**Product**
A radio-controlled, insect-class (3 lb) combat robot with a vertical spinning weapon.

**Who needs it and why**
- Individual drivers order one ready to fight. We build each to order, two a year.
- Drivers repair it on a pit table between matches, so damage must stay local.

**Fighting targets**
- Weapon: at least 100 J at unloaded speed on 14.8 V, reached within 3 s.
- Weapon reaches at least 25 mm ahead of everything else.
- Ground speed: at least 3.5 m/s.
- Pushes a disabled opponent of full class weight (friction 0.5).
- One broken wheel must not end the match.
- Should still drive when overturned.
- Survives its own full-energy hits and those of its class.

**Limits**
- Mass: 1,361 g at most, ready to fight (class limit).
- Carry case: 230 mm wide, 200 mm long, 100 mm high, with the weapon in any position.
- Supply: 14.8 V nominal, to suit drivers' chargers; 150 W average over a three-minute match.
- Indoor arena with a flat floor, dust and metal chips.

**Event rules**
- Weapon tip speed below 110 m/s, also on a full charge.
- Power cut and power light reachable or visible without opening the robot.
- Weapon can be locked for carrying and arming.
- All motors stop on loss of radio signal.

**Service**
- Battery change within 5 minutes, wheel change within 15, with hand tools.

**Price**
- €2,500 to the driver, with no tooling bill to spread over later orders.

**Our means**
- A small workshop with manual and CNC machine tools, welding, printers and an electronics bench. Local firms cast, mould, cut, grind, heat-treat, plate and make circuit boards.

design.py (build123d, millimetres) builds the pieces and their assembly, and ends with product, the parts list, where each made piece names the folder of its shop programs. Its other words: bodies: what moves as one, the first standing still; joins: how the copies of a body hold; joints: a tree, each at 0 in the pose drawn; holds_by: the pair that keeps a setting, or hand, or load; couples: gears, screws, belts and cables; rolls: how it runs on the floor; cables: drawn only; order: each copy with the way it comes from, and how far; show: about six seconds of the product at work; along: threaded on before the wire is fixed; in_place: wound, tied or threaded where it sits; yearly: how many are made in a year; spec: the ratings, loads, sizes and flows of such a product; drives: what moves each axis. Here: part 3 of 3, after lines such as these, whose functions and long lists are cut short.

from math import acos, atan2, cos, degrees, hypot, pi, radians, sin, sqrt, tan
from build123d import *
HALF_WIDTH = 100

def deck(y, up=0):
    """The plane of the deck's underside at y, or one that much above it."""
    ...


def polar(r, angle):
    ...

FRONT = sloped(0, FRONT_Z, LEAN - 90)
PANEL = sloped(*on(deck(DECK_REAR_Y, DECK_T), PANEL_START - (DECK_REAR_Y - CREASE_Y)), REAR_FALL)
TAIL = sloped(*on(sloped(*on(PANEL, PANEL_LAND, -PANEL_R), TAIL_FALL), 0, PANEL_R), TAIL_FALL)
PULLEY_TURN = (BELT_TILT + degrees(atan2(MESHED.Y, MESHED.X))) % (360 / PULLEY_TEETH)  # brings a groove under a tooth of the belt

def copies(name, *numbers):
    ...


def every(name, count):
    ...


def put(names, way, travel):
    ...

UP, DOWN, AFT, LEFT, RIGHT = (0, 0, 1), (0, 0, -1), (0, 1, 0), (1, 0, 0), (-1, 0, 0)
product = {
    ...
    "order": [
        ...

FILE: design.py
        {"group": "weapon", "steps": [
            put("@left upright", UP, 10), put("Rotor guard-1", AFT, 10), put("Guard screw-1", AFT, 12), put("@weapon motor", RIGHT, 50), put(copies("Bracket screw", 1, 2), LEFT, 20),
            put("Weapon shaft-1", RIGHT, 10), put("End washer-1", LEFT, 10), put("Shaft screw-1", LEFT, 15), put("Thrust washer-1", RIGHT, 35), put("@rotor", RIGHT, 40),
            {"put": ["Belt-1"], "in_place": "wound"},  # laid slack over the hub's lip and the bare motor shaft
            put("Motor pulley-1", RIGHT, 20), put("Set screw-1", (0, *polar(1, 90 + PULLEY_TURN)), 10),  # the pulley's open end slides into the belt while the bracket stands forward
            put("Thrust washer-2", RIGHT, 10), put("@right upright", RIGHT, 12), put("End washer-2", RIGHT, 10), put("Shaft screw-2", RIGHT, 15),
            put("Jack screw-1", AFT, 10), put("Bracket screw-3", RIGHT, 20)]},  # the jack screw sets the belt's tension, then all three bracket screws are drawn tight
        put("@weapon", FRONT.y_dir, 60),
        put(copies("Base screw", 5, 6, 13, 14), DOWN, 12),
        put(every("Front plate", 2), FRONT.y_dir, 60),
        put(every("Lock washer", 12), FRONT.z_dir, 5),
        put(every("Front screw", 12), FRONT.z_dir, 20),
        {"group": "board", "steps": [put("Power board-1", UP, 10), put(every("Fuse tab", 2) + every("Power socket", 2), UP, 10), put("Fuse-1", UP, 15)]},
        put("@board", UP, 35),
        put(every("Board screw", 2), UP, 30),
        put(["Power switch-1", "Power switch screw-1"], UP, 15),
        put(every("Switch fixing screw", 2), UP, 15),
        put("Power lamp-1", UP, 10),
        put(["Weapon feed plug-1", "Weapon motor plug-1", *every("Motor plug", 2), *every("Servo plug", 3), *every("Power plug", 2)], UP, 45),
        {"put": every("Battery cushion", 2), "path": [[0, -8, 0], [0, 0, 50]]},
        put("Battery pad-1", UP, 50),
        put("Top plate-1", FRONT.y_dir, 35),
        put(copies("Top screw", 1, 2, 4, 5), deck(0).z_dir, 12),
        put(copies("Top screw", 3, 6), PANEL.z_dir, 12),
        put("Battery-1", UP, 50),
        put("Battery pad-2", UP, 20),
        {"group": "battery connector", "steps": [put("Battery socket-1", UP, 10), put("Battery plug-1", LEFT, 10)]},
        put("@battery connector", UP, 20),
        {"put": ["Battery strap-1"], "in_place": "wound"},
        put("Rear panel-1", PANEL.z_dir, 15),
        put(every("Rear screw", 3), TAIL.z_dir, 10),
    ],
    "show": [
        {"light": True, "seconds": 0.5},
        {"move": {"weapon motor": 900}, "seconds": 1.5},
        {"move": {"weapon motor": 3600, "roll": 200}, "seconds": 2, "steady": True},
        {"move": {"weapon motor": 6300, "roll": 0}, "seconds": 2, "steady": True},
    ],
    "spec": {"size": [2 * HALF_WIDTH, None, None], "grams": 1353, "volts": 14.8, "watts": 150, "run_hours": 0.05},  # one match of three minutes; the mass is an estimate with the wiring, under the class limit of 1361 g
}
